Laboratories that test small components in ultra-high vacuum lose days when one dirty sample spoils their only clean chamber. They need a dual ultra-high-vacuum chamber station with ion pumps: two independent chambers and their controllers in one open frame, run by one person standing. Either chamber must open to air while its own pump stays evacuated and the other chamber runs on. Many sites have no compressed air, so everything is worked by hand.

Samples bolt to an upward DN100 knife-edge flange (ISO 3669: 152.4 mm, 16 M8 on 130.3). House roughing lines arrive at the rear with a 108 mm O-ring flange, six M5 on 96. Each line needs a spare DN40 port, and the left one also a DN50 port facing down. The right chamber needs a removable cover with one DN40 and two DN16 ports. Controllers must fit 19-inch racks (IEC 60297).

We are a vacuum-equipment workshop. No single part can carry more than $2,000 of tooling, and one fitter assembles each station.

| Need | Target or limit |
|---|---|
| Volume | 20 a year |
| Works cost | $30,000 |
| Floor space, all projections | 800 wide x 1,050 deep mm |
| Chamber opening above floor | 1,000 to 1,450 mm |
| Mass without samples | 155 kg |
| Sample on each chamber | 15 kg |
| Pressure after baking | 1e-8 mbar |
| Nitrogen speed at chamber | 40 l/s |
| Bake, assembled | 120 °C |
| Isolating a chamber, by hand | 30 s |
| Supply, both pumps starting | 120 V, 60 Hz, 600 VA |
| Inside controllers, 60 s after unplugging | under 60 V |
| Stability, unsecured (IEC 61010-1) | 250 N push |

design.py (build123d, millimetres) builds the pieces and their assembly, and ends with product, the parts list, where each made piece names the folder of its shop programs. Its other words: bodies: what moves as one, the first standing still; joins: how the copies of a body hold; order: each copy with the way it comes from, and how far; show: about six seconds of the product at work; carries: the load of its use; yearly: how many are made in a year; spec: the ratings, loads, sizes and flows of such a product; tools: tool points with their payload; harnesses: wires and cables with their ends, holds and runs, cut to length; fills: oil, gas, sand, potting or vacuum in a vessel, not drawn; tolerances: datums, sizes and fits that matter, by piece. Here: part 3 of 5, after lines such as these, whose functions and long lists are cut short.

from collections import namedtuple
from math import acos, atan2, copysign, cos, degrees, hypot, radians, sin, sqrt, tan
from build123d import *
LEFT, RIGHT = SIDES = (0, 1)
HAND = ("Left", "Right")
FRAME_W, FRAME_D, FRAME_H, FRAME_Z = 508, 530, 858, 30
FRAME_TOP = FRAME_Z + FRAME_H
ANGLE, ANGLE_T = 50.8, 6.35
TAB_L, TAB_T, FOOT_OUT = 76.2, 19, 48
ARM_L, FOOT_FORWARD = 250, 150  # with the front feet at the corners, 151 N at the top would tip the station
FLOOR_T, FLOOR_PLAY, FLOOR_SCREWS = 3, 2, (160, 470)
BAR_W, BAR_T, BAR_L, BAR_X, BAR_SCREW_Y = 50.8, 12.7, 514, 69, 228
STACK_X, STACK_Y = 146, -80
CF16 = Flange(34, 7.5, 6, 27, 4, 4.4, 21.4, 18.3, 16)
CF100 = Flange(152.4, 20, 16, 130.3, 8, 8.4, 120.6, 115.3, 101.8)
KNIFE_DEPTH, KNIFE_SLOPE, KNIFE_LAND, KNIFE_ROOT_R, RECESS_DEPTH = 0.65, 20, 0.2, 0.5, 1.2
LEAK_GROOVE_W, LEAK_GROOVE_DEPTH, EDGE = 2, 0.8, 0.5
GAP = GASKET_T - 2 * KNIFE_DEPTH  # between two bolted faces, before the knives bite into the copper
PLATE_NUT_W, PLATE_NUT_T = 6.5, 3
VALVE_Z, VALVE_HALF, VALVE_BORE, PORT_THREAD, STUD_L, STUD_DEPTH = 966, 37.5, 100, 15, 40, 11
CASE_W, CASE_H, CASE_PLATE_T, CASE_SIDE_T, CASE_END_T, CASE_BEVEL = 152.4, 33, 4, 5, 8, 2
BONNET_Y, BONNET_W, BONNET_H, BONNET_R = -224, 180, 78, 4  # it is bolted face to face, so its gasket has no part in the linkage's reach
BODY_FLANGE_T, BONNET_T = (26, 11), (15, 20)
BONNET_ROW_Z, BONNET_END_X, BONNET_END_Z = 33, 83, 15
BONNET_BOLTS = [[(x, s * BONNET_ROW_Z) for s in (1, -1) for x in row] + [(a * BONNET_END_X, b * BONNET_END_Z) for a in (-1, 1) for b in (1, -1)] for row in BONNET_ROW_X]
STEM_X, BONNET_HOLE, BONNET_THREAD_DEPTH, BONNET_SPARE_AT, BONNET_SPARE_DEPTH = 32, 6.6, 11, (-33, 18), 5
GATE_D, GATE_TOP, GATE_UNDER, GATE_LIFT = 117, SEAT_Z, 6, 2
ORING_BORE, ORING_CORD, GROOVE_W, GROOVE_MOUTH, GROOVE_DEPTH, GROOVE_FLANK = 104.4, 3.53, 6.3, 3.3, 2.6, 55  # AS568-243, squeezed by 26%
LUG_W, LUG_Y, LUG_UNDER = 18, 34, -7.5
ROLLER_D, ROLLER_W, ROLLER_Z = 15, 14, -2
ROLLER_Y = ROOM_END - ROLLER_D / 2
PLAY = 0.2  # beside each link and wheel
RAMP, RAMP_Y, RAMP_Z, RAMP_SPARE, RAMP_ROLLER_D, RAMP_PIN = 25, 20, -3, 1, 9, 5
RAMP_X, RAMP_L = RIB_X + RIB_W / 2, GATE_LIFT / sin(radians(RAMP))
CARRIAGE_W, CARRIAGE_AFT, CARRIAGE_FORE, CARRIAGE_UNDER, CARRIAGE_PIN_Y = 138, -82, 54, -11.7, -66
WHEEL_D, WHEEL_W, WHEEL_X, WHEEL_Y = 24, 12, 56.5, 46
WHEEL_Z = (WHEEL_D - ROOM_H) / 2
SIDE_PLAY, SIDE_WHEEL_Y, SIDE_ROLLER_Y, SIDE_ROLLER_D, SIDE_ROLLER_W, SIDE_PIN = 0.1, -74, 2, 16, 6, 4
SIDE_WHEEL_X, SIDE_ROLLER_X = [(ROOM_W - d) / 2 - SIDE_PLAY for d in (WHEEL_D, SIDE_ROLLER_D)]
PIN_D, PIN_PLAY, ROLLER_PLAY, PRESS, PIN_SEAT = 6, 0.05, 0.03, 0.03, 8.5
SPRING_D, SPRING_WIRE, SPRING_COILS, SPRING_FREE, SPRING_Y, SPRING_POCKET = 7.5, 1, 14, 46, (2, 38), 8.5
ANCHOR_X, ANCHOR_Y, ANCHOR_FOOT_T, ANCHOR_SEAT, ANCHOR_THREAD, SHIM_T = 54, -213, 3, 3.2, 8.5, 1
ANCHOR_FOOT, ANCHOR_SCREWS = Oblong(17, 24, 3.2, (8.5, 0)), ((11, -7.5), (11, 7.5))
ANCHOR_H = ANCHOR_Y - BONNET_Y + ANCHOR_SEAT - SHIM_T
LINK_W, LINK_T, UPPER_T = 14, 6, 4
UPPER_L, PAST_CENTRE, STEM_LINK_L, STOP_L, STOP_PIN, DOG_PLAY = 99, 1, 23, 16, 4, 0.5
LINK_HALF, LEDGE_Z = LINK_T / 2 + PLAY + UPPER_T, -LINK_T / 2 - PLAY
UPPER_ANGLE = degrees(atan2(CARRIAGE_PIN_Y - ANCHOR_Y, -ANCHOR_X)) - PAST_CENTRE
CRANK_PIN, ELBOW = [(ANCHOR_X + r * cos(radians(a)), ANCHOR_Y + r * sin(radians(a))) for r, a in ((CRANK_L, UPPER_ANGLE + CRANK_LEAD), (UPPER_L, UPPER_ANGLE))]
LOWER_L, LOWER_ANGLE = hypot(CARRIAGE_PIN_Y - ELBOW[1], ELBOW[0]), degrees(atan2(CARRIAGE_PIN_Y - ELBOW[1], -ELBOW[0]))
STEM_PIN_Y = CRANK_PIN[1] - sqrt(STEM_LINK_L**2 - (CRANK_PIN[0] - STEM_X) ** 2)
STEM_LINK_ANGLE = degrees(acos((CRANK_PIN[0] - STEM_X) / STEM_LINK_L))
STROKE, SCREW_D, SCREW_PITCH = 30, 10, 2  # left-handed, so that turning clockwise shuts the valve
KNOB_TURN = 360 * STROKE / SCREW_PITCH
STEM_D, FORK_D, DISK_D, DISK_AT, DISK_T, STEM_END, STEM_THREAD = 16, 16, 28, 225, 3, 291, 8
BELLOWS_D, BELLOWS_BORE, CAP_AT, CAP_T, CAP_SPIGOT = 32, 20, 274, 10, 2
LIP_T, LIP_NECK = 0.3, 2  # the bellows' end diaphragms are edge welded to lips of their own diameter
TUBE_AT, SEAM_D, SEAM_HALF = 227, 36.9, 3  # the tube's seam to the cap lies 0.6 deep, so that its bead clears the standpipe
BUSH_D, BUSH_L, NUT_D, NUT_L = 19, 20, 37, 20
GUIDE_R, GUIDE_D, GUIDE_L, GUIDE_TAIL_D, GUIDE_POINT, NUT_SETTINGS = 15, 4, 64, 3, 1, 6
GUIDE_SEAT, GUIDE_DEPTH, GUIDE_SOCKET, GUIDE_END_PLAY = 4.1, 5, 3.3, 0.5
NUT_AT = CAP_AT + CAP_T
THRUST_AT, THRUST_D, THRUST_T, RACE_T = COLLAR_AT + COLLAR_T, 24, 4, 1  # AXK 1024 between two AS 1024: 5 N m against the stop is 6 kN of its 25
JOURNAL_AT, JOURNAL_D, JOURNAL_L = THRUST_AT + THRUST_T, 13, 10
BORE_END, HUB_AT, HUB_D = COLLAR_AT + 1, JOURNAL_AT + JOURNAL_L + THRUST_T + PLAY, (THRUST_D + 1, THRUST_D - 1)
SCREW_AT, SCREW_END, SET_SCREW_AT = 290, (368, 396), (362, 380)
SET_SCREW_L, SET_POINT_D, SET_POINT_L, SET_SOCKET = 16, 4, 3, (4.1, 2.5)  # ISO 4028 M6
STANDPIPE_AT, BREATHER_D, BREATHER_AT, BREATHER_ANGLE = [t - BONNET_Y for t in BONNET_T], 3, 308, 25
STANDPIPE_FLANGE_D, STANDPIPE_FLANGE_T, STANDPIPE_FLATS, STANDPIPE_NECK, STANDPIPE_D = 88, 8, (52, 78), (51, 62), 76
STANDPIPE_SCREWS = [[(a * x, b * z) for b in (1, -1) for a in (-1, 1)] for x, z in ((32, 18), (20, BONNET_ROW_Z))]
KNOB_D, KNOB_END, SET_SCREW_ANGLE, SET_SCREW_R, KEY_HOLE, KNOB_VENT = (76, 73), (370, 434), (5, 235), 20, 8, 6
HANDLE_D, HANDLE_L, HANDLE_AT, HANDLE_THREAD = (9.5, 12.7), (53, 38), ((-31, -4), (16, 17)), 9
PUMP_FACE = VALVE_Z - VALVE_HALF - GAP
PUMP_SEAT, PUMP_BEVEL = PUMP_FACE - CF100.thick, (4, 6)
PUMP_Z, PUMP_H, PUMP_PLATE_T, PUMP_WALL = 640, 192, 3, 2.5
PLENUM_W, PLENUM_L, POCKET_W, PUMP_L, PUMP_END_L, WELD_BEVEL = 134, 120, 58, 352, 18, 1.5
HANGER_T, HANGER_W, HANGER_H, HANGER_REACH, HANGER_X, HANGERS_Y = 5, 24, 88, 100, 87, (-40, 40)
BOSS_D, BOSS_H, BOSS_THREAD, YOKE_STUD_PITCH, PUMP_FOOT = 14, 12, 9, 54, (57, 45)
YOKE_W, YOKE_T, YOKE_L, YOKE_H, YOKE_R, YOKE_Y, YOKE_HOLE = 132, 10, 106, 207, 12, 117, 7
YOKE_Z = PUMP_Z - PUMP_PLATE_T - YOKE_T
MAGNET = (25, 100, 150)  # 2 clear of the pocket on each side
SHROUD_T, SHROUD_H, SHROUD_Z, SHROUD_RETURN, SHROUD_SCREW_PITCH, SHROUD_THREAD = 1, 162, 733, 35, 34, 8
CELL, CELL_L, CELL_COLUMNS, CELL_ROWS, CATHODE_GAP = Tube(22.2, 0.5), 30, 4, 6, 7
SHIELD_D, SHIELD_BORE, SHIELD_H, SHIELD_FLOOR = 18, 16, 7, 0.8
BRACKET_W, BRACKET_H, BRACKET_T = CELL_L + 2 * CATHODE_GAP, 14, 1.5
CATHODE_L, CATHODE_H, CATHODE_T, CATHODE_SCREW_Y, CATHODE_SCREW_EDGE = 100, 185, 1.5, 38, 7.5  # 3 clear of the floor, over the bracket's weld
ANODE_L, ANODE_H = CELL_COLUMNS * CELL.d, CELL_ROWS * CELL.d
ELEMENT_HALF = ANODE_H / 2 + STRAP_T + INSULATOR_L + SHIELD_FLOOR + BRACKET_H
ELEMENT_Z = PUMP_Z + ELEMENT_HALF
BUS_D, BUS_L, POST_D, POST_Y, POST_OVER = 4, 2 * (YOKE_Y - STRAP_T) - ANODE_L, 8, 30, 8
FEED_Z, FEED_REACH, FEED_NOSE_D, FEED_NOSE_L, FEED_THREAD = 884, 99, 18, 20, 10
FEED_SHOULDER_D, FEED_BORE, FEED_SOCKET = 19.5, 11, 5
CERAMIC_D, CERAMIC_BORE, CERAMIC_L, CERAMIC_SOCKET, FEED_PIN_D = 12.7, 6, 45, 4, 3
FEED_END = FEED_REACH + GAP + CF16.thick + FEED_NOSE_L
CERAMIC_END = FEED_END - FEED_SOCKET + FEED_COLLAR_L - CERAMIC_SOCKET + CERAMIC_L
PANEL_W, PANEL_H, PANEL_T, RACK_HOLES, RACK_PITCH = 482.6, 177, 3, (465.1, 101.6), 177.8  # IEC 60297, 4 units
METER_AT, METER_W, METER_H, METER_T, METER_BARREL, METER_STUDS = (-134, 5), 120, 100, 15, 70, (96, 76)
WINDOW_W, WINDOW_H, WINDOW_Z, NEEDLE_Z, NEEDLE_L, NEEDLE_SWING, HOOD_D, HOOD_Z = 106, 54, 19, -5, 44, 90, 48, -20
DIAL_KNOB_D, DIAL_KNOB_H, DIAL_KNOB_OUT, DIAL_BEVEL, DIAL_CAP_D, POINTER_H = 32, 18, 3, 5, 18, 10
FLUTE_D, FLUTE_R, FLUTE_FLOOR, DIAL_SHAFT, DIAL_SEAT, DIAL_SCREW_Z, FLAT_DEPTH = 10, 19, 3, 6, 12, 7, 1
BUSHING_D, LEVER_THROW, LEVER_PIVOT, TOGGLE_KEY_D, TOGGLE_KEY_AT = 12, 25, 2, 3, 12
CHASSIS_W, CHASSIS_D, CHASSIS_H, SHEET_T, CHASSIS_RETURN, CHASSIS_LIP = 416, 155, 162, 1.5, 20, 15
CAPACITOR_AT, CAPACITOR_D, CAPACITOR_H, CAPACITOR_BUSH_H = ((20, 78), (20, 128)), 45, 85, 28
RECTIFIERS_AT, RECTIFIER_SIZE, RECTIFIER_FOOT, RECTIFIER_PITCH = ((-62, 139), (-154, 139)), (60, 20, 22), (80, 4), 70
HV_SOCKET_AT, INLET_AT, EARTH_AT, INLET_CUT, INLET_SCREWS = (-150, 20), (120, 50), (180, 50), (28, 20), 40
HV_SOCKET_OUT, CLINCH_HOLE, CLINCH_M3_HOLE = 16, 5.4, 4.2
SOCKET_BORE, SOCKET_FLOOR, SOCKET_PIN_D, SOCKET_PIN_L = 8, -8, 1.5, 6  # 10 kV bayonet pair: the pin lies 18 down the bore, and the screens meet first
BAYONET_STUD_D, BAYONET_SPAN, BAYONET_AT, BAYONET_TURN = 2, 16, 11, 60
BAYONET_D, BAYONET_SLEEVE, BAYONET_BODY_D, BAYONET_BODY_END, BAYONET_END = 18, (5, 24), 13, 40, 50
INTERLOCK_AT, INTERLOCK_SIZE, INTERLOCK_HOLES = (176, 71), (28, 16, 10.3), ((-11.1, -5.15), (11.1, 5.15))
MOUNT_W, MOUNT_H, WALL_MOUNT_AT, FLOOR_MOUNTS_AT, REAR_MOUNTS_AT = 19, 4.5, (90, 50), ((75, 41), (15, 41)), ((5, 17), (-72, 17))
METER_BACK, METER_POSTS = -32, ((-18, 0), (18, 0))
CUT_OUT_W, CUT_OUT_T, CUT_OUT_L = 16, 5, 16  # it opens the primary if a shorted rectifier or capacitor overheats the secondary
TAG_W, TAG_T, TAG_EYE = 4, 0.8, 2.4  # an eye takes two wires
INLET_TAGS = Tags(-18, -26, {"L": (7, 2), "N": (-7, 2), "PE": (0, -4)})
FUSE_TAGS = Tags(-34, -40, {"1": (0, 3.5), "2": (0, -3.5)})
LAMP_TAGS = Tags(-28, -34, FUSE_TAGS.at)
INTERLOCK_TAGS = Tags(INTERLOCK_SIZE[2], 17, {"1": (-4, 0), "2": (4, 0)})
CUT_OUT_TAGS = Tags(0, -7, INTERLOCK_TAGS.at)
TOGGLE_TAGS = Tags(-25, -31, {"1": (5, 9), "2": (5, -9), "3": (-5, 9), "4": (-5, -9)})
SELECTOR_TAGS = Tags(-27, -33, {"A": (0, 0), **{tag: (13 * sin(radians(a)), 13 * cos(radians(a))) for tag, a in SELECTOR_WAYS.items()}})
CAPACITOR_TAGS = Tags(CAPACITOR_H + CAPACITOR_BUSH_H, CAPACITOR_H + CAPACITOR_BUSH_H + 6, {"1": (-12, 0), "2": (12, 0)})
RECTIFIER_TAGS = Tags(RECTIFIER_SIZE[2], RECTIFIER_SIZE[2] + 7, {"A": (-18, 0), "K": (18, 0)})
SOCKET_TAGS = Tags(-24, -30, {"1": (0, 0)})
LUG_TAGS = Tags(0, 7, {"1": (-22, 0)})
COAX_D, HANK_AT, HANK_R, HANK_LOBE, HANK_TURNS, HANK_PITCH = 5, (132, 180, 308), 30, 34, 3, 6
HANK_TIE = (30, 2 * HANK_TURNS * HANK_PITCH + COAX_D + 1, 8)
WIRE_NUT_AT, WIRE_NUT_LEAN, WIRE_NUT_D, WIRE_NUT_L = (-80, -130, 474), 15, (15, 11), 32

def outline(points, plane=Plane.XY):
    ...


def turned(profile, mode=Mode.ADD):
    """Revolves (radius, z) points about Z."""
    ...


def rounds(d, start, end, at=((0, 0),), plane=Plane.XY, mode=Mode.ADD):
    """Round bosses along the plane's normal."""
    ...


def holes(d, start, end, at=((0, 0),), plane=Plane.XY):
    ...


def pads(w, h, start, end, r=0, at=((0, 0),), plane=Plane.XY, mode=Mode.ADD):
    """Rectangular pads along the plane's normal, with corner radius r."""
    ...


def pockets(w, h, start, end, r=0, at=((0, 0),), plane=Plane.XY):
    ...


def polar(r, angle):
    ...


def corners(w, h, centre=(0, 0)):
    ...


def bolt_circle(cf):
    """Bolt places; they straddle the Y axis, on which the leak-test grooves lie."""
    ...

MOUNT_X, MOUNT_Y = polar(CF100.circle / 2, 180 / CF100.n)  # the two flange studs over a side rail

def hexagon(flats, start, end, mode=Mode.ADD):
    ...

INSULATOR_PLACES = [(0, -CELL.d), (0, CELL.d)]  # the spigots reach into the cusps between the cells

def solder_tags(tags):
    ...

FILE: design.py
def make_meter_case():
    with BuildPart() as part:
        pads(METER_W, METER_H, 0, METER_T, 4)
        chamfer(part.edges().group_by(Axis.Z)[-1], 2)
        pockets(WINDOW_W, WINDOW_H, METER_T - 8, METER_T, 1, [(0, WINDOW_Z)])
        rounds(HOOD_D, METER_T - 5, METER_T - 3, [(0, HOOD_Z)])
        rounds(11, METER_T, METER_T + 8, [(s * 33, -31) for s in (-1, 1)])
        pads(62, 9, METER_T, METER_T + 2, 1, [(0, -42)])
        rounds(7, METER_T, METER_T + 1.5, [(0, -28)])
        pockets(1, 7, METER_T + 0.5, METER_T + 1.5, at=[(0, -28)])
        rounds(METER_BARREL, METER_BACK, 0)
        rounds(4, -10, 0, corners(*METER_STUDS))
        rounds(4, METER_BACK - 8, METER_BACK, METER_POSTS)
    return part.part


def make_meter_dial():
    with BuildPart() as part:
        pads(WINDOW_W, WINDOW_H, METER_T - 8, METER_T - 7, 1, [(0, WINDOW_Z)])
        with BuildSketch(Plane.XY.offset(METER_T - 7)):
            with Locations(*[Pos(0, NEEDLE_Z) * Rot(0, 0, NEEDLE_SWING * (k / 10 - 0.5)) * Pos(0, NEEDLE_L) for k in range(11)]):
                Rectangle(0.6, 6)
        extrude(amount=-0.3, mode=Mode.SUBTRACT)
        holes(2.1, METER_T - 8, METER_T - 7, [(0, NEEDLE_Z)])
    return part.part


def make_meter_needle():
    with BuildPart() as part:
        rounds(2, METER_T - 8, METER_T - 6)
        rounds(5, METER_T - 6.5, METER_T - 5.5)
        pads(0.8, NEEDLE_L, METER_T - 6.2, METER_T - 5.7, at=[(0, NEEDLE_L / 2)])
    return part.part


def make_meter_glass():
    with BuildPart() as part:
        pads(WINDOW_W, WINDOW_H, METER_T - 2, METER_T - 0.5, 1, [(0, WINDOW_Z)])
    return part.part


def make_selector_switch():
    with BuildPart() as part:
        rounds(32, SELECTOR_TAGS.root, -PANEL_T)
        solder_tags(SELECTOR_TAGS)
        rounds(BUSHING_D, -PANEL_T, 2.6)
        holes(DIAL_SHAFT, -12, 2.6)
    return part.part


def make_selector_shaft():
    with BuildPart() as part:
        rounds(DIAL_SHAFT - PIN_PLAY, -12, DIAL_KNOB_OUT + DIAL_SEAT)
        pockets(DIAL_SHAFT, 2 * FLAT_DEPTH, DIAL_KNOB_OUT + 2, DIAL_KNOB_OUT + DIAL_SEAT, at=[(0, -DIAL_SHAFT / 2)])
    return part.part


def make_mains_switch():
    with BuildPart() as part:
        pads(18, 30, TOGGLE_TAGS.root, -PANEL_T, 2)
        solder_tags(TOGGLE_TAGS)
        rounds(BUSHING_D, -PANEL_T, 5)
        rounds(TOGGLE_KEY_D, -PANEL_T, -1, [(0, TOGGLE_KEY_AT)])
        turned([(0, LEVER_PIVOT - 3), (3.05, LEVER_PIVOT - 3), (3.05, LEVER_PIVOT), (4.8, 5), (0, 5)], Mode.SUBTRACT)
    return part.part


def make_mains_lever():
    with BuildPart() as part:
        turned([(0, 0), (1.8, 0), (3.5, 22), (2.5, 24), (0, 24)])
        Sphere(3)
    return part.part


def panel_fitting(bezel, cap, height, tags):
    """Bezel and rounded cap in front, threaded body behind."""
    with BuildPart() as part:
        rounds(cap, 0, height)
        fillet(part.edges().sort_by(Axis.Z)[-1], cap / 4)
        rounds(bezel, 0, 3)
        rounds(BUSHING_D, tags.root, 0)
        solder_tags(tags)
    return part.part


def make_power_lamp():
    return panel_fitting(19, 15, 12, LAMP_TAGS)


def make_fuse_holder():
    return panel_fitting(16, 13, 10, FUSE_TAGS)


def make_hv_socket():
    with BuildPart() as part:
        rounds(19, 0, 2)
        rounds(BUSHING_D, -10, HV_SOCKET_OUT)
        rounds(8, SOCKET_TAGS.root, -10)
        solder_tags(SOCKET_TAGS)
        rounds(BAYONET_STUD_D, -BAYONET_SPAN / 2, BAYONET_SPAN / 2, [(0, BAYONET_AT)], Plane.YZ)
        holes(SOCKET_BORE, SOCKET_FLOOR, HV_SOCKET_OUT)
        rounds(SOCKET_PIN_D, SOCKET_FLOOR, SOCKET_FLOOR + SOCKET_PIN_L)
    return part.part


def make_bayonet_plug():
    """Locked on its socket. An insulating nose shrouds the contact; the sleeve, which turns on the body, is one with it"""
    mouth, slot_w = BAYONET_SLEEVE[0], BAYONET_STUD_D + PLAY
    slot_z = BAYONET_AT + PLAY / 2
    with BuildPart() as part:
        rounds(BAYONET_D, *BAYONET_SLEEVE)
        chamfer(part.edges().filter_by(GeomType.CIRCLE), EDGE)
        turned([(0, mouth), (BAYONET_BODY_D / 2, mouth), (BAYONET_BODY_D / 2, BAYONET_BODY_END), (COAX_D / 2 + 1.5, BAYONET_END), (0, BAYONET_END)])
        holes(BUSHING_D + PLAY, mouth, HV_SOCKET_OUT)
        holes(slot_w, -BAYONET_D, BAYONET_D, [(0, slot_z)], Plane.YZ)
        for turn in (0, 180):
            with BuildSketch(Plane.XZ.rotated((0, 0, turn))) as section:
                with Locations((BAYONET_D / 2, slot_z)):
                    Rectangle(BAYONET_D / 2, slot_w)
            revolve(section.sketch, Axis.Z, BAYONET_TURN, mode=Mode.SUBTRACT)
        pockets(2 * BAYONET_D, slot_w, mouth, slot_z + slot_w / 2, plane=Plane.XY.rotated((0, 0, BAYONET_TURN)))
        rounds(SOCKET_BORE - PLAY, SOCKET_FLOOR + PLAY, HV_SOCKET_OUT)
        holes(SOCKET_PIN_D, SOCKET_FLOOR, SOCKET_FLOOR + SOCKET_PIN_L + 1)
    return part.part


def make_socket_lug():
    reach = LUG_TAGS.at["1"][0]
    with BuildPart() as part:
        rounds(18, 0, TAG_T)
        pads(TAG_W - reach, 5, 0, TAG_T, at=[(reach / 2, 0)])
        solder_tags(LUG_TAGS)
        holes(BUSHING_D + 0.3, 0, TAG_T)
    return part.part


def make_lid_interlock():
    """Side face at z = 0; the lid holds its plunger down."""
    w, h, t = INTERLOCK_SIZE
    with BuildPart() as part:
        pads(w, h, 0, t, 2.5)
        rounds(4, INTERLOCK_AT[1] - CHASSIS_H / 2 - SHEET_T, 0, [(-8, t / 2)], Plane.XZ)
        holes(3.1, 0, t, INTERLOCK_HOLES)
        solder_tags(INTERLOCK_TAGS)
    return part.part


def make_thermal_cut_out():
    with BuildPart() as part:
        pads(CUT_OUT_W, CUT_OUT_T, 0, CUT_OUT_L, 1)
        solder_tags(CUT_OUT_TAGS)
    return part.part


def make_tie_mount():
    """The tie passes under its bridge along Y."""
    with BuildPart() as part:
        pads(MOUNT_W, MOUNT_W, 0, 1.5, 2)
        pads(9, 6, 0, MOUNT_H, 1)
        pockets(4, 6, 1.5, MOUNT_H - 1.2)
    return part.part


def make_mains_inlet():
    """IEC 60320 C14."""
    with BuildPart() as part:
        pads(INLET_SCREWS + 10, 23, 0, 3, 5)
        pads(INLET_CUT[0] - 0.6, INLET_CUT[1] - 0.6, INLET_TAGS.root, 0, 2)
        solder_tags(INLET_TAGS)
        pockets(25.2, 17.2, -14.5, 3, 1)
        holes(3.4, 0, 3, [(s * INLET_SCREWS / 2, 0) for s in (-1, 1)])
    return part.part


def make_capacitor():
    with BuildPart() as part:
        rounds(CAPACITOR_D, 0, CAPACITOR_H)
        rounds(8, -10, 0)
        rounds(10, CAPACITOR_H, CAPACITOR_TAGS.root, CAPACITOR_TAGS.at.values())
        solder_tags(CAPACITOR_TAGS)
    return part.part


def make_rectifier():
    """A stack of avalanche diodes, potted in a block with two ears."""
    length, width, height = RECTIFIER_SIZE
    with BuildPart() as part:
        pads(length, width, 0, height, 3)
        chamfer(part.edges().group_by(Axis.Z)[-1], 1)
        pads(RECTIFIER_FOOT[0], width, 0, RECTIFIER_FOOT[1], 5)
        holes(4.5, 0, RECTIFIER_FOOT[1], [(s * RECTIFIER_PITCH / 2, 0) for s in (-1, 1)])
        solder_tags(RECTIFIER_TAGS)
    return part.part


def make_hank_tie():
    w, depth, h = HANK_TIE
    with BuildPart() as part:
        pads(w + 3, depth + 3, -h / 2, h / 2, 4.5)
        pockets(w, depth, -h / 2, h / 2, 3)
    return part.part


def make_wire_nut():
    """Its mouth is at z = 0."""
    mouth, tip = (d / 2 for d in WIRE_NUT_D)
    with BuildPart() as part:
        turned([(0, 0), (mouth, 0), (mouth, -10), (tip, 2 - WIRE_NUT_L), (tip - 2, -WIRE_NUT_L), (0, -WIRE_NUT_L)])
        pads(2 * mouth + 7, 2, -22, -8, 1)
    return part.part


# ---------------------------------------------------------------- standard parts
NUT_SIZES = {3: (5.5, 2.4), 4: (7, 3.2), 5: (8, 4.7), 6: (10, 5.2), 8: (13, 6.8), 10: (16, 8.4)}
CAP_HEADS = {4: (7, 3), 5: (8.5, 4), 6: (10, 5)}
PAN_HEADS = {3: (5.6, 2.4), 4: (8, 3.1)}
PLATE_NUT_HOLES = [bolt_circle(CF16)[k] for k in (0, -1)]


def shank(d, length):
    tip = min(0.12 * d, 0.6)
    turned([(0, 0), (d / 2, 0), (d / 2, tip - length), (d / 2 - tip, -length), (0, -length)])


def make_cap_screw(d, length):
    head, key = CAP_HEADS[d]
    with BuildPart() as part:
        turned([(0, 0), (head / 2, 0), (head / 2, 0.9 * d), (head / 2 - 0.1 * d, d), (0, d)])
        hexagon(key, 0.45 * d, d, Mode.SUBTRACT)
        shank(d, length)
    return part.part


def make_vented_screw(d, length):
    with BuildPart() as part:
        add(make_cap_screw(d, length))
        holes(d / 4, -length, d)
    return part.part


def make_hex_bolt(d, length):
    with BuildPart() as part:
        hexagon(NUT_SIZES[d][0], 0, {6: 4, 8: 5.3}[d])
        shank(d, length)
    return part.part


def make_flange_bolt(d, length):
    """Twelve-point head on a collar, as is usual on knife-edge flanges."""
    with BuildPart() as part:
        rounds(1.6 * d, 0, 0.35 * d)
        extrude(outline([polar(d * (0.58, 0.52)[k % 2], 15 * k) for k in range(24)]), d)
        shank(d, length)
    return part.part


def make_pan_screw(d, length):
    head, high = PAN_HEADS[d]
    with BuildPart() as part:
        turned([(0, 0), (head / 2, 0), (head / 2, 0.45 * high), (0.43 * head, 0.8 * high), (0.3 * head, high), (0, high)])
        pockets(0.8 * d, 0.2 * d, high / 2, high)
        pockets(0.2 * d, 0.8 * d, high / 2, high)
        shank(d, length)
    return part.part


def make_countersunk_screw(d, length):
    with BuildPart() as part:
        turned([(0, 0), (1.12 * d, 0), (d / 2, -0.62 * d), (0, -0.62 * d)])
        shank(d, length)
        hexagon(4, -2.6, 0, Mode.SUBTRACT)
    return part.part


def make_set_screw(d, length):
    with BuildPart() as part:
        shank(d, length)
        hexagon(d / 2, -0.39 * length, 0, Mode.SUBTRACT)
    return part.part


def make_dog_point_screw():
    with BuildPart() as part:
        shank(6, SET_SCREW_L - SET_POINT_L)
        rounds(SET_POINT_D, -SET_SCREW_L, 0)
        hexagon(3, -3.5, 0, Mode.SUBTRACT)
    return part.part


def make_stud(d, length):
    with BuildPart() as part:
        shank(d, length)
    return part.part


def make_nut(d, size=None):
    flats, high = size or NUT_SIZES[d]
    with BuildPart() as part:
        hexagon(flats, 0, high)
        holes(d, 0, high)
    return part.part


def make_plate_nut():
    """It takes two neighbouring screws of a CF16 flange, on either side of +Y."""
    pitch = 360 / CF16.n
    with BuildPart() as part:
        with BuildSketch():
            with BuildLine(mode=Mode.PRIVATE):
                middle = CenterArc((0, 0), CF16.circle / 2, 90 - pitch / 2, pitch)
            SlotArc(middle, PLATE_NUT_W)
        extrude(amount=PLATE_NUT_T, dir=UP)
        holes(CF16.bolt, 0, PLATE_NUT_T, PLATE_NUT_HOLES)
    return part.part


def make_clinch_nut(d, hole, body, high):
    with BuildPart() as part:
        rounds(body, 0, high)
        rounds(hole, -0.9, 0)
        holes(d, -0.9, high)
    return part.part


def make_earth_stud():  # without its head, which is pressed flush into the sheet
    with BuildPart() as part:
        rounds(4, 0, 12)
        chamfer(part.edges().sort_by(Axis.Z)[-1], EDGE)
    return part.part


def make_dowel(d, length):
    with BuildPart() as part:
        rounds(d, 0, length)
        chamfer(part.edges().filter_by(GeomType.CIRCLE), 0.1 * d)
    return part.part


def make_link_clip():
    with BuildPart() as part:
        rounds(11, 0, 0.7)
        holes(5, 0, 0.7)
        pockets(6, 4.1, 0, 0.7, at=[(3, 0)])
    return part.part


# ---------------------------------------------------------------- places, joins and order of assembly
UP, DOWN, FRONT, REAR, WEST, EAST = (0, 0, 1), (0, 0, -1), (0, -1, 0), (0, 1, 0), (-1, 0, 0), (1, 0, 0)
OVER = Rot(180, 0, 0)
WASHER_T, RACK_WASHER_T, TOOTHED_T, TOOTHED_M6_T, PANEL_NUT = 1.6, 1.2, 0.5, 0.7, (14, 2.2)
PLACES, JOINS, BODIES = {}, [], {"frame": []}
MOTION = {word: [] for word in ("joints", "stops", "loops", "couples", "followers", "springs")}


def place(piece, *locations):
    """Adds copies of a piece and gives their names."""
    known = PLACES.setdefault(piece, [])
    known.extend(locations)
    return [f"{piece}-{k + 1}" for k in range(len(known) - len(locations), len(known))]


def copies(piece, shape):
    return [location * shape for location in PLACES[piece]]


def aim(at, way, x=None):
    return Location(Plane(at, x_dir=x or (REAR if way[0] else EAST), z_dir=way))


def point(location, *at):
    return [round(v, 3) for v in (location * Pos(*(at or (0, 0, 0)))).position]


def normal(location, sign=1):
    return [round(sign * v, 5) for v in location.z_axis.direction]


def join(how, these, those):
    """Each of these to its partner among those, or to the only one."""
    JOINS.extend([a, those[k % len(those)], how] for k, a in enumerate(these))


def step(names, way=None, travel=40, **more):
    return {"put": names, **({"from": list(way), "travel": travel} if way else {}), **more}


def group(name, steps, way=None, travel=40, **more):
    return [{"group": name, "steps": steps}, step(["@" + name], way, travel, **more)]


def joint(name, kind, on, moving, at, axis, **more):
    BODIES[name] = moving
    MOTION["joints"].append({"name": name, "type": kind, "on": on, "moves": name, "at": at, "axis": list(axis), **more})


def stack(side):
    return Pos((-STACK_X, STACK_X)[side], STACK_Y, 0)


def nut_places(side):
    """The bolt places of the seal between pump and valve, but for the two over the side rail."""
    return [(x, y) for x, y in bolt_circle(CF100) if (-1, 1)[side] * x < MOUNT_X - 1]


def mate(face):
    return face * Pos(0, 0, GAP) * OVER


def lay_gasket(size, face):
    return step(place(f"{size} gasket", face * Pos(0, 0, -KNIFE_DEPTH)), normal(face), 10)


def step_aside(piece, seats, centre, travel):
    """Fasteners round a tube: they are brought in from the left or right of it, then along their axes."""
    halves = {s: [seat for seat in seats if s * (seat.position.X - centre.position.X) > 0] for s in (-1, 1)}
    return [step(place(piece, *half), path=[[travel * v for v in normal(half[0])], [s * 90, 0, 0], [0, 0, 100]]) for s, half in halves.items()]


def bolt_seats(cf, face):
    return [face * Pos(x, y, -cf.thick) * OVER for x, y in bolt_circle(cf)]


def bolt_up(piece, cf, face, travel):
    """Bolts through the flange whose face this is, from behind it."""
    return step(place(piece, *bolt_seats(cf, face)), normal(face, -1), travel)


def bolt_aside(piece, cf, face, travel):
    return step_aside(piece, bolt_seats(cf, face), face, travel)


def plate_nuts(face):
    """Behind the CF16 flange whose face this is; each is brought in sideways."""
    seats = [face * Pos(0, 0, -CF16.thick) * OVER * Rot(0, 0, turn) for turn in (0, 120, 240)]
    return [step(place("Plate nut", seat), normal(seat * aim((0, 0, 0), REAR)), 6) for seat in seats]


def weld_on(piece, location, host, way=None, travel=40):
    names = place(piece, location)
    join("weld", names, host)
    return step(names, way or normal(location), travel)


def fit_frame():
    """The welds are dressed flush, and run round into the corners of the front windows; their beads are left off"""
    x, y = FRAME_W / 2, FRAME_D / 2
    front, right, rear, left = [Pos(a, b, 0) * Rot(0, 0, 90 * k) for k, (a, b) in enumerate(((0, -y), (x, 0), (0, y), (-x, 0)))]
    low, high = Pos(0, 0, FRAME_Z), Pos(0, 0, FRAME_TOP) * Rot(0, 180, 0)
    low_cross, low_side = place("Bottom cross rail", front * low, rear * low), place("Bottom side rail", left * low, right * low)
    top_cross, top_side = place("Top cross rail", front * high, rear * high), place("Left top rail", left * high) + place("Right top rail", right * high)
    heels = [Pos(a * x, b * y, FRAME_Z + ANGLE) * Rot(0, 0, turn) for a, b, turn in ((-1, -1, 0), (1, -1, 90), (-1, 1, 270), (1, 1, 180))]
    legs = place("Left front leg", heels[0]) + place("Right front leg", heels[1]) + place("Rear leg", *heels[2:])
    for cross, sides in ((low_cross, low_side), (top_cross, top_side)):
        join("weld", sorted(cross * 2), sides)
        join("weld", legs, sides)
        join("weld", legs, sorted(cross * 2))
    feet = [Pos(a * (x + FOOT_OUT), b, 0) * Rot(0, 0, 90 - 90 * a) for b in (ANGLE / 2 - y - FOOT_FORWARD, y - ANGLE / 2) for a in (-1, 1)]
    seats = [foot * Pos(TAB_L / 2 - FOOT_OUT, 0, FRAME_Z) for foot in feet]
    tabs = place("Foot arm", seats[0] * Pos(0, 0, TAB_T) * OVER, seats[1]) + place("Foot tab", *seats[2:])
    join("weld", tabs, low_side)
    floor = place("Floor panel", Pos(0, 0, FRAME_Z + ANGLE_T))
    steps = [step(low_cross[:1]), step(low_side, UP, 60), step(low_cross[1:], UP, 60), step(legs, UP), step(top_cross, UP), step(top_side, UP, 60), step(tabs, UP, 60)]
    for k, foot in enumerate(feet):
        steps += group(f"foot {k + 1}", [step(place("Foot pad", foot) + place("Foot stud", foot)), step(place("Nut M10", foot * Pos(0, 0, FRAME_Z) * OVER), UP, 90)], DOWN, 80)
    return steps + [
        step(place("Washer M10", *[foot * Pos(0, 0, FRAME_Z + TAB_T) for foot in feet]), UP, 60),
        step(place("Nut M10", *[foot * Pos(0, 0, FRAME_Z + TAB_T + 2) for foot in feet]), UP, 60),
        step(floor, turn={"at": [ANGLE_T - x, 0, FRAME_Z + ANGLE_T + FLOOR_T], "axis": list(FRONT), "angle": 60}, path=[[100, 0, 60], [0, -600, 0]]),
        step(place("Pan screw M4x10", *[Pos(*at, FRAME_Z + ANGLE_T + FLOOR_T) for at in corners(*FLOOR_SCREWS)]), path=[[0, 0, 80], [0, -600, 0]]),
    ]

def fit_element(name, at, floor):
    """A pumping element: welded cells between two titanium cathodes, on four shielded insulators.
    The bare lower bracket is stitch welded to the floor along both legs, and the rest is built up on it.
    Gives the steps as far as the first cathode, those of the second, and the upper bracket."""
    ends = (at, at * Rot(0, 180, 0))
    brackets = place("Element bracket", *[end * Pos(0, 0, -ELEMENT_HALF) for end in ends])
    seats = [end * Pos(x, y, BRACKET_H - ELEMENT_HALF) for end in ends for x, y in INSULATOR_PLACES]
    shields, insulators = place("Sputter shield", *seats), place("Insulator", *[seat * Pos(0, 0, SHIELD_FLOOR) for seat in seats])
    strap = place("Anode strap", at)
    anode, before = [step(strap)], strap
    for column in range(CELL_COLUMNS):
        cells = place("Anode cell", *[at * aim((-CELL_L / 2, (column + 0.5) * CELL.d - ANODE_L / 2, (row + 0.5) * CELL.d - ANODE_H / 2), EAST) for row in range(CELL_ROWS)])
        join("weld", cells, before)
        anode, before = anode + [step(cells[::2], EAST), step(cells[1::2], EAST)], cells
    steps = [step(brackets[:1], UP), step(shields[:2], UP), step(insulators[:2], UP), *group(f"{name} anode", anode, UP), step(insulators[2:], UP), step(shields[2:], UP), step(brackets[1:], UP)]
    closing, east = [], round(at.x_axis.direction.X)
    for s, stage in ((-east, steps), (east, closing)):
        wall = at * aim((s * BRACKET_W / 2, 0, 0), (s, 0, 0), UP)
        screws = [wall * Pos(a, b, CATHODE_T) for a, b in corners(2 * (ELEMENT_HALF - CATHODE_SCREW_EDGE), 2 * CATHODE_SCREW_Y)]
        stage += [step(place("Cathode", wall), normal(wall)), step(place("Pan screw M3x6", *screws), normal(wall), 12)]
        for pair in (screws[::2], screws[1::2]):  # the nuts come in at the brackets' open ends
            path = [[8 * v for v in normal(wall, -1)], [0, copysign(25, pair[0].position.Y - at.position.Y), 0], [100 * v for v in normal(wall)]]
            stage.append(step(place("Nut M3", *[screw * Pos(0, 0, -CATHODE_T - BRACKET_T) * OVER for screw in pair]), path=path))
    join("weld", brackets[:1], floor)
    return steps, closing, brackets[1]


def fit_pump(side):
    name, axis, outward = f"{HAND[side].lower()} pump", stack(side), (-1, 1)[side]
    halves = (axis * Rot(0, 0, 180), axis)
    under, roof_z = PUMP_Z - PUMP_PLATE_T, PUMP_Z + PUMP_H
    floor = place("Pump floor", axis * Pos(0, 0, under))
    yoke_seats = [half * Pos(0, YOKE_Y + s * YOKE_STUD_PITCH / 2, under) for half in halves for s in (-1, 1)]
    bosses = place("Pump boss", *[axis * Pos(a * PUMP_FOOT[0], b * PUMP_FOOT[1], under - BOSS_H) for a, b in corners(2, 2)]) + place("Stud M6x18", *yoke_seats)
    join("weld", bosses, floor)
    built, closed, tops = zip(*[fit_element(f"{name} {end} element", half * Pos(0, YOKE_Y, ELEMENT_Z), floor) for end, half in zip(("front", "rear"), halves)])
    bus, post = place("Anode bus", axis * aim((0, 0, ELEMENT_Z), REAR)), place("Anode post", axis * Pos(0, POST_Y, ELEMENT_Z))
    join("weld", post + [f"Anode strap-{2 * side + k}" for k in (1, 2)], bus)
    steps = [step(floor), step(bosses, DOWN), *built[0], *built[1], *group(f"{name} bus", [step(bus), step(post, REAR, 60)], EAST, 100), *closed[0], *closed[1]]

    shells = place("Pump shell", *[half * Pos(0, 0, PUMP_Z) for half in halves])
    ends = place("Pump end", *[half * Pos(0, PUMP_L / 2 - PUMP_END_L, PUMP_Z) for half in halves])
    roof, neck = place("Pump roof", axis * Pos(0, 0, roof_z)), place("Pump neck", axis * Pos(0, 0, roof_z))
    join("weld", shells + ends, floor)
    join("weld", shells + ends + neck, roof)
    join("weld", sorted(ends * 2), shells)
    join("weld", tops, ends)  # the upper brackets' tongues, from above before the roof goes on
    feed = axis * aim((0, 0, FEED_Z), REAR)
    port = feed * Pos(0, 0, FEED_REACH)
    tube = weld_on("Feedthrough tube", feed, neck)
    steps += [step(shells[:1], WEST), step(shells[1:], EAST), step(ends[:1], FRONT), step(ends[1:], REAR)]
    steps += group(f"{name} neck", [step(neck), tube, weld_on("CF16 flange", port, tube["put"]), weld_on("Pump flange", axis * Pos(0, 0, PUMP_FACE), neck), step(roof, DOWN)], UP, 70)
    steps += [weld_on("Pump hanger", halves[1 - side] * Pos(0, y, FRAME_TOP), [shells[1 - side]], (-outward, 0, 0)) for y in HANGERS_Y]

    body, ceramic = place("Feedthrough body", mate(port)), place("Feedthrough ceramic", feed * Pos(0, 0, CERAMIC_END - CERAMIC_L))
    cap, pin = place("Feedthrough cap", feed * Pos(0, 0, CERAMIC_END)), place("Feedthrough pin", feed * Pos(0, 0, POST_Y - POST_D))
    collar = place("Feedthrough collar", feed * Pos(0, 0, FEED_END - FEED_SOCKET))
    join("braze", collar + cap, ceramic)
    join("braze", body + pin, collar + cap)
    steps += [lay_gasket("CF16", port), *group(f"{name} feedthrough", [step(body), step(collar, REAR), step(ceramic, REAR), step(cap, REAR), step(pin, REAR, 240)], REAR, 100)]
    steps += [*plate_nuts(port), bolt_up("Cap screw M4x20", CF16, mate(port), 22)]
    steps += [step(place("HV sleeve", feed * Pos(0, 0, FEED_END - FEED_THREAD)), REAR, 140), step(place("HV liner", feed * Pos(0, 0, FEED_END)), REAR, 140)]
    steps.append(step(place("Set screw M4x8", axis * Pos(0, POST_Y, FEED_Z + FEED_PIN_D / 2 + 8)), UP, 60))

    for end, half in zip(("front", "rear"), halves):
        out = normal(half * aim((0, 0, 0), REAR))
        yoke = place("Yoke", half * Pos(0, YOKE_Y, YOKE_Z))
        magnets = place("Magnet", *[half * Pos(s * (YOKE_W / 2 - YOKE_T - MAGNET[0] / 2), YOKE_Y, ELEMENT_Z) for s in (-1, 1)])
        join("magnet", magnets, yoke)
        edges = [half * Pos(0, YOKE_Y + YOKE_L / 2, SHROUD_Z) * Rot(0, turn, 0) * Pos(YOKE_W / 2, 0, 0) for turn in (0, 180)]
        screws = place("Pan screw M3x6", *[edge * aim((-YOKE_T / 2, SHROUD_T, s * SHROUD_SCREW_PITCH / 2), REAR) for edge in edges for s in (-1, 1)])
        steps += group(f"{name} {end} magnet", [step(yoke), step(magnets, out, 120), step(place("Magnet cover", *edges), out, 120), step(screws, out, 12)], DOWN, 230)
    seats = [seat * Pos(0, 0, -YOKE_T) * OVER for seat in yoke_seats]  # the washers bite through the paint, for the earth lead on the yoke
    steps += [step(place("Toothed washer M6", *seats), DOWN), step(place("Nut M6", *[seat * Pos(0, 0, TOOTHED_M6_T) for seat in seats]), DOWN)]
    return group(name, steps)


def fit_carriage(hand, valve, tray):
    """At the end wall the gate stops, and the carriage's last travel drives its ramps under the gate's rollers, which lifts it onto the seat."""
    gate, carriage = place("Gate", valve), place("Carriage", valve)
    o_ring = place("Gate O-ring", valve * Pos(0, 0, GATE_TOP - GROOVE_DEPTH / 2))
    spring = place("Return spring", valve * aim((0, SPRING_Y[0], ROLLER_Z), REAR))
    joint(f"{hand} carriage", "slide", "frame", carriage + spring, point(valve, 0, 0, WHEEL_Z), FRONT)
    joint(f"{hand} gate", "slide", f"{hand} carriage", gate + o_ring, point(valve, 0, 0, RAMP_Z), (0, *polar(1, -RAMP)), range=[-0.1, round(RAMP_L, 2)])

    def fit_roller(piece, pin_piece, body, at, way, hinge=None):
        seat, members = valve * aim(at, way), BODIES[f"{hand} {body}"]
        roller, pin = place(piece, seat * Pos(0, 0, PLAY)), place(pin_piece, seat)
        join("press", pin, members[:1])
        members += pin if hinge else roller + pin
        if hinge:
            joint(f"{hand} {hinge}", "hinge", f"{hand} {body}", roller, point(seat), map(abs, way))
        return [step(roller, way), step(pin, way)]

    noses = [move for s in (-1, 1) for move in fit_roller("Nose roller", "Ramp pin", "gate", (s * LUG_W / 2, ROLLER_Y, ROLLER_Z), (s, 0, 0))]
    steps = [step(carriage)]
    for k, s in enumerate((-1, 1)):
        steps += fit_roller("Carriage wheel", "Axle pin", "carriage", (s * SIDE_WHEEL_X, SIDE_WHEEL_Y, LEDGE_Z), UP, f"side wheel {k + 1}")
        steps += fit_roller("Side roller", "Side pin", "carriage", (s * SIDE_ROLLER_X, SIDE_ROLLER_Y, LEDGE_Z), UP, f"side roller {k + 1}")
    steps += [step(spring, REAR, 60), *group(f"{hand} gate", [step(gate), step(o_ring, UP), *noses], path=[[0, 4.5, 0], [0, 0, 30]])]
    for k, (s, a) in enumerate(corners(2, 2)):
        wheel = fit_roller("Carriage wheel", "Axle pin", "carriage", (s * WHEEL_X, a * WHEEL_Y, WHEEL_Z), (s, 0, 0), f"wheel {k + 1}")
        steps += fit_roller("Ramp roller", "Ramp pin", "gate", (s * RAMP_X, a * RAMP_Y, RAMP_Z), (s, 0, 0)) + wheel
        MOTION["couples"].append({"follows": f"{hand} wheel {k + 1}", "drive": f"{hand} carriage", "between": wheel[0]["put"] + tray, "friction": True})
    MOTION["followers"].append({"joint": f"{hand} gate", "between": noses[0]["put"] + tray, "toward": 1})
    MOTION["springs"].append({"copy": spring[0], "from": [f"{hand} carriage", point(valve, 0, SPRING_Y[0], ROLLER_Z)], "to": [f"{hand} gate", point(valve, 0, SPRING_Y[1], ROLLER_Z)]})
    return steps


def fit_valve(side):
    hand, title, valve = HAND[side].lower(), HAND[side], stack(side) * Pos(0, 0, VALVE_Z)

    def station(at, x=0, z=0):
        return valve * aim((STEM_X + x, -at, z), FRONT)

    # The case is nickel brazed in one heat in a vacuum furnace: the filler closes every lap, and no weld pulls at seat or track
    tray, lid = place(f"{title} case tray", valve * Pos(0, 0, -CASE_H / 2)), place(f"{title} case plate", valve * Pos(0, 0, CASE_H / 2) * Rot(0, 180, 0))
    ports = place("Port flange", valve * OVER * Pos(0, 0, VALVE_HALF), valve * Pos(0, 0, VALVE_HALF))
    mouth = valve * aim((0, BONNET_Y, 0), FRONT)
    flange = place(f"{title} body flange", mouth)
    join("braze", ports + 2 * flange, tray + lid)
    join("braze", lid, tray)
    steps = group(f"{hand} case", [step(tray), step(ports[:1], DOWN), step(lid, UP), step(ports[1:], UP), step(flange, FRONT)])
    steps.append(step(place("Bonnet gasket", mouth), FRONT))

    # Bonnet, stem and bellows
    foot = valve * aim((ANCHOR_X, ANCHOR_Y - ANCHOR_H, 0), REAR)
    bonnet, anchor = place(f"{title} bonnet plate", mouth), place("Anchor", foot)
    tube, cap = place("Bonnet tube", station(TUBE_AT)), place("Bellows cap", station(CAP_AT))
    stem, bellows = place("Stem", station(-STEM_PIN_Y)), place("Bellows", station(DISK_AT + DISK_T))
    bush, guide = place("Stem bush", station(CAP_AT + CAP_T - BUSH_L)), place("Guide rod", station(CAP_AT + CAP_T - GUIDE_DEPTH, 0, GUIDE_R))
    nut = place("Drive nut", station(NUT_AT))
    join("weld", tube, bonnet)
    join("weld", tube + bellows, cap)  # the bellows' other end is welded to the lip of the stem's disk, and moves with it
    join("press", bush, cap)
    works = [step(bonnet), step(tube, FRONT), *group(f"{hand} stem", [step(stem), step(bellows, FRONT, 80), step(cap, FRONT)], FRONT, 90), step(bush, FRONT)]

    # The linkage
    stem_link = place("Stem link", valve * Pos(STEM_X, STEM_PIN_Y, -LINK_T / 2) * Rot(0, 0, STEM_LINK_ANGLE))
    uppers = place("Upper link", *[valve * Pos(ANCHOR_X, ANCHOR_Y, z) * Rot(0, 0, UPPER_ANGLE) for z in (-LINK_HALF, LINK_HALF - UPPER_T)])
    elbow = valve * Pos(*ELBOW) * Rot(0, 0, LOWER_ANGLE)
    lower, stop = place("Lower link", elbow * Pos(0, 0, -LINK_T / 2)), place("Dowel 4x14", elbow * Pos(STOP_L, 0, -7))
    pivots = [valve * Pos(*at) for at in ((STEM_X, STEM_PIN_Y), (ANCHOR_X, ANCHOR_Y), CRANK_PIN, ELBOW)]
    pins, clips = place("Link pin", *[at * Pos(0, 0, LINK_HALF) for at in pivots]), place("Link clip", *[at * Pos(0, 0, -LINK_HALF - 0.72) for at in pivots])
    carriage = fit_carriage(hand, valve, tray)
    tow = place("Tow pin", valve * Pos(0, CARRIAGE_PIN_Y, LEDGE_Z))
    BODIES[f"{hand} carriage"] += tow
    join("press", stop, lower)
    join("press", tow, carriage[0]["put"])
    eyes = place("Link bush", *[at * Pos(0, 0, -LINK_T / 2) for at in pivots]) + place("Tow bush", elbow * Pos(LOWER_L, 0, -LINK_T / 2))
    join("press", eyes, stem_link + anchor + stem_link + 2 * lower)
    works += [step(place("Anchor shim", foot * Pos(0, 0, -SHIM_T)), REAR), *group(f"{hand} anchor", [step(anchor), step(eyes[1:2], UP)], REAR)]
    works.append(step(place("Vented screw M4x10", *[foot * Pos(*at, ANCHOR_FOOT_T) for at in ANCHOR_SCREWS]), REAR))
    works += group(f"{hand} stem link", [step(stem_link), step(eyes[:3:2], UP)], REAR)
    works += [step(pins[:1], UP), step(uppers[:1], DOWN), step(uppers[1:], UP), step(pins[1:3], UP)]
    carriage += [*group(f"{hand} lower link", [step(lower), step(eyes[3:] + stop, UP)], UP), step(tow, UP)]
    works += [*group(f"{hand} carriage", carriage, (*polar(1, UPPER_ANGLE), 0), 60), step(pins[3:], UP), step(clips, WEST, 10)]
    steps += group(f"{hand} bonnet", works, FRONT, 310)

    # The actuator
    turn = Rot(0, 0, SET_SCREW_ANGLE[side])
    screw, pipe = place(f"{title} drive screw", station(SCREW_AT) * turn), place(f"{title} standpipe", station(STANDPIPE_AT[side]))
    journal, shoulders = place("Screw bush", station(JOURNAL_AT + PLAY)), (station(JOURNAL_AT) * OVER, station(JOURNAL_AT + JOURNAL_L))
    races, bearings = place("Thrust race", *shoulders), place("Thrust bearing", *[at * Pos(0, 0, RACE_T) for at in shoulders])
    knob, handle = place(f"{title} knob", station(HUB_AT)), place(f"{title} handle", station(KNOB_END[side], *HANDLE_AT[side]))
    set_screw = place("Set screw M6x16", station(SET_SCREW_AT[side]) * turn * aim((SCREW_D / 2 - SET_SOCKET[1] + SET_SCREW_L, 0, 0), EAST))
    join("press", journal, pipe)
    join("glue", handle + set_screw, knob)  # thread locker
    through_pipe = [(STEM_X + x, z) for x, z in STANDPIPE_SCREWS[side]]
    on_plate = [mouth * Pos(x, z, BONNET_T[side]) for x, z in BONNET_BOLTS[side] if (x, z) not in through_pipe]
    on_pipe = [mouth * Pos(x, z, BONNET_T[side] + STANDPIPE_FLANGE_T) for x, z in through_pipe]

    def screws(piece, seats, *aside):
        path = [[0, (-57, -42)[side], 0], *aside]
        return [step(place("Washer M6", *seats), path=path), step(place(piece, *[seat * Pos(0, 0, WASHER_T) for seat in seats]), path=path)]

    steps += screws(("Cap screw M6x55", "Cap screw M6x30")[side], on_plate)
    # The shut stop is set last, on the bolted valve. The stem is pushed over centre until the dog meets its pin; the nut is run down onto the cap,
    # turned on to the second hole that comes into line, and locked by the rod. That leaves the stem 0.17 to 0.33 short of the dog, and 0.28 or more past centre.
    steps += [step(nut, FRONT), step(guide, FRONT, 70)]
    steps += [step(screw, FRONT), step(races[:1] + bearings[:1], FRONT, 70), *group(f"{hand} standpipe", [step(pipe), step(journal, FRONT)], FRONT, 170)]
    if side == LEFT:
        steps.append(step(place("Cap screw M5x16", *on_pipe), FRONT, 17))
        for s in (1, -1):
            for at_end in (False, True):
                seats = [mouth * Pos(x, z, -BODY_FLANGE_T[side]) * OVER * Rot(0, 0, 30) for x, z in BONNET_BOLTS[side] if (x == s * BONNET_END_X if at_end else z == s * BONNET_ROW_Z)]
                path = [[0, 14, 0], [s * 40, 0, 0] if at_end else [0, 0, s * 40]]
                steps += [step(place("Washer M6", *seats), path=path), step(place("Nut M6", *[seat * Pos(0, 0, WASHER_T) for seat in seats]), path=path)]
    else:
        steps += screws("Cap screw M6x40", on_pipe[:2], [0, 0, 40]) + screws("Cap screw M6x40", on_pipe[2:], [0, 0, -40])
    steps += [step(races[1:] + bearings[1:], FRONT, 60), step(knob, FRONT, 60), step(set_screw, normal(PLACES["Set screw M6x16"][-1])), step(handle, FRONT)]

    joint(f"{hand} knob", "hinge", "frame", screw + knob + set_screw + handle + bearings, point(station(JOURNAL_AT + JOURNAL_L / 2)), FRONT, range=[0, KNOB_TURN])
    joint(f"{hand} stem", "slide", "frame", stem + nut + pins[:1] + clips[:1], point(station(CAP_AT)), FRONT)
    joint(f"{hand} stem link", "hinge", f"{hand} stem", stem_link + eyes[:3:2], point(pivots[0]), UP)
    joint(f"{hand} upper links", "hinge", "frame", uppers + pins[1:] + clips[1:], point(pivots[1]), UP)
    joint(f"{hand} lower link", "hinge", f"{hand} upper links", lower + stop + eyes[3:], point(pivots[3]), UP)
    MOTION["couples"].append({"follows": f"{hand} stem", "drive": f"{hand} knob", "ratio": SCREW_PITCH / 360, "left": True, "between": nut + screw})
    MOTION["loops"] += [{"between": [f"{hand} stem link", f"{hand} upper links"], "at": point(pivots[2]), "axis": list(UP)},
                        {"between": [f"{hand} lower link", f"{hand} carriage"], "at": point(valve, 0, CARRIAGE_PIN_Y, 0), "axis": list(UP)}]
    MOTION["stops"] += [{"joint": f"{hand} knob", "at": 0, "between": nut + cap}, {"joint": f"{hand} knob", "at": KNOB_TURN, "between": nut + screw}]
    MOTION["springs"].append({"copy": bellows[0], "from": [f"{hand} stem", point(station(DISK_AT + DISK_T))], "to": ["frame", point(station(CAP_AT - LIP_NECK))]})
    steps.append(step(place("Stud M8x40", *[valve * Pos(x, y, STUD_DEPTH - VALVE_HALF) for x, y in nut_places(side)]), DOWN, 15))
    return group(f"{hand} valve", steps, UP, 100)


def fit_stack(side):
    """The pump is bolted under its support bar on the bench, and lowered into the frame by eye bolts in its flange.
    The seal to the valve is made in place, and is remade so, while the pump stays on its bar and spacers."""
    axis, outward = stack(side), (-1, 1)[side]

    def bolts(size, seats, **way):
        return [step(place(f"Washer {size}", *seats), **way), step(place(f"Hex bolt {size}x16", *[seat * Pos(0, 0, WASHER_T) for seat in seats]), **way)]

    hung = [*fit_pump(side), step(place(f"{HAND[side]} support bar", Pos(outward * BAR_X, 0, FRAME_TOP)), (-outward, 0, 0), 100)]
    hung += bolts("M6", [axis * Pos(-outward * HANGER_X, y, FRAME_TOP - HANGER_T) * OVER for y in HANGERS_Y], path=[[0, 0, -20], [-outward * 60, 0, 0]])
    screws = [Pos(outward * BAR_X, s * BAR_SCREW_Y, FRAME_TOP) for s in (-1, 1)]
    feet = [axis * Pos(outward * MOUNT_X, s * MOUNT_Y, FRAME_TOP) * Rot(0, 0, 30) for s in (-1, 1)]
    under_rail = [[0, 220, 0], [-outward * 60, 0, -100], [0, 600, 0]]
    steps = [
        *group(f"{HAND[side].lower()} pump on its bar", hung, path=[[0, 0, 25], [-outward * 15, 0, 0], [0, 46, 0], [0, 0, 400]]),
        step(place("Rail spacer", *feet), (outward, 0, 0), 100),
        step(place("Countersunk screw M6x30", *[at * Pos(0, 0, BAR_T) for at in screws]), UP),
        step(place("Nut M6", *[at * Pos(0, 0, -ANGLE_T) * OVER for at in screws]), path=[[0, 0, -15], [-outward * BAR_X, 0, 0], [0, 0, -100], [0, 600, 0]]),
        lay_gasket("CF100", axis * Pos(0, 0, PUMP_FACE)), *fit_valve(side),
    ]
    for x, y in nut_places(side):
        from_middle, away = STACK_X + outward * x, copysign(1, y)
        if from_middle < BAR_X + BAR_W / 2:  # up through the scallop, between the hangers or beside them
            path = [[0, 0, -40], [0, away * (40 if abs(y) > MOUNT_Y + 1 else 2), 0], [-outward * from_middle, 0, 0], [0, 0, 600]]
        else:  # from the front or the rear, round the feedthrough
            path = [[0, 0, -10], [copysign(15, x) if abs(x) < MOUNT_Y + 1 else 0, away * 15, 0], [0, away * 600, 0]]
        steps.append(step(place("Nut M8", axis * Pos(x, y, PUMP_SEAT) * OVER * Rot(0, 0, 30)), path=path))
    return steps + [
        step(place("Set screw M8x40", *[foot * Pos(0, 0, VALVE_Z - VALVE_HALF + STUD_DEPTH - STUD_L - FRAME_TOP) * OVER for foot in feet]), path=[[0, 0, -60], *under_rail]),
        *bolts("M8", [foot * Pos(0, 0, -ANGLE_T) * OVER for foot in feet], path=[[0, 0, -18], *under_rail]),
    ]
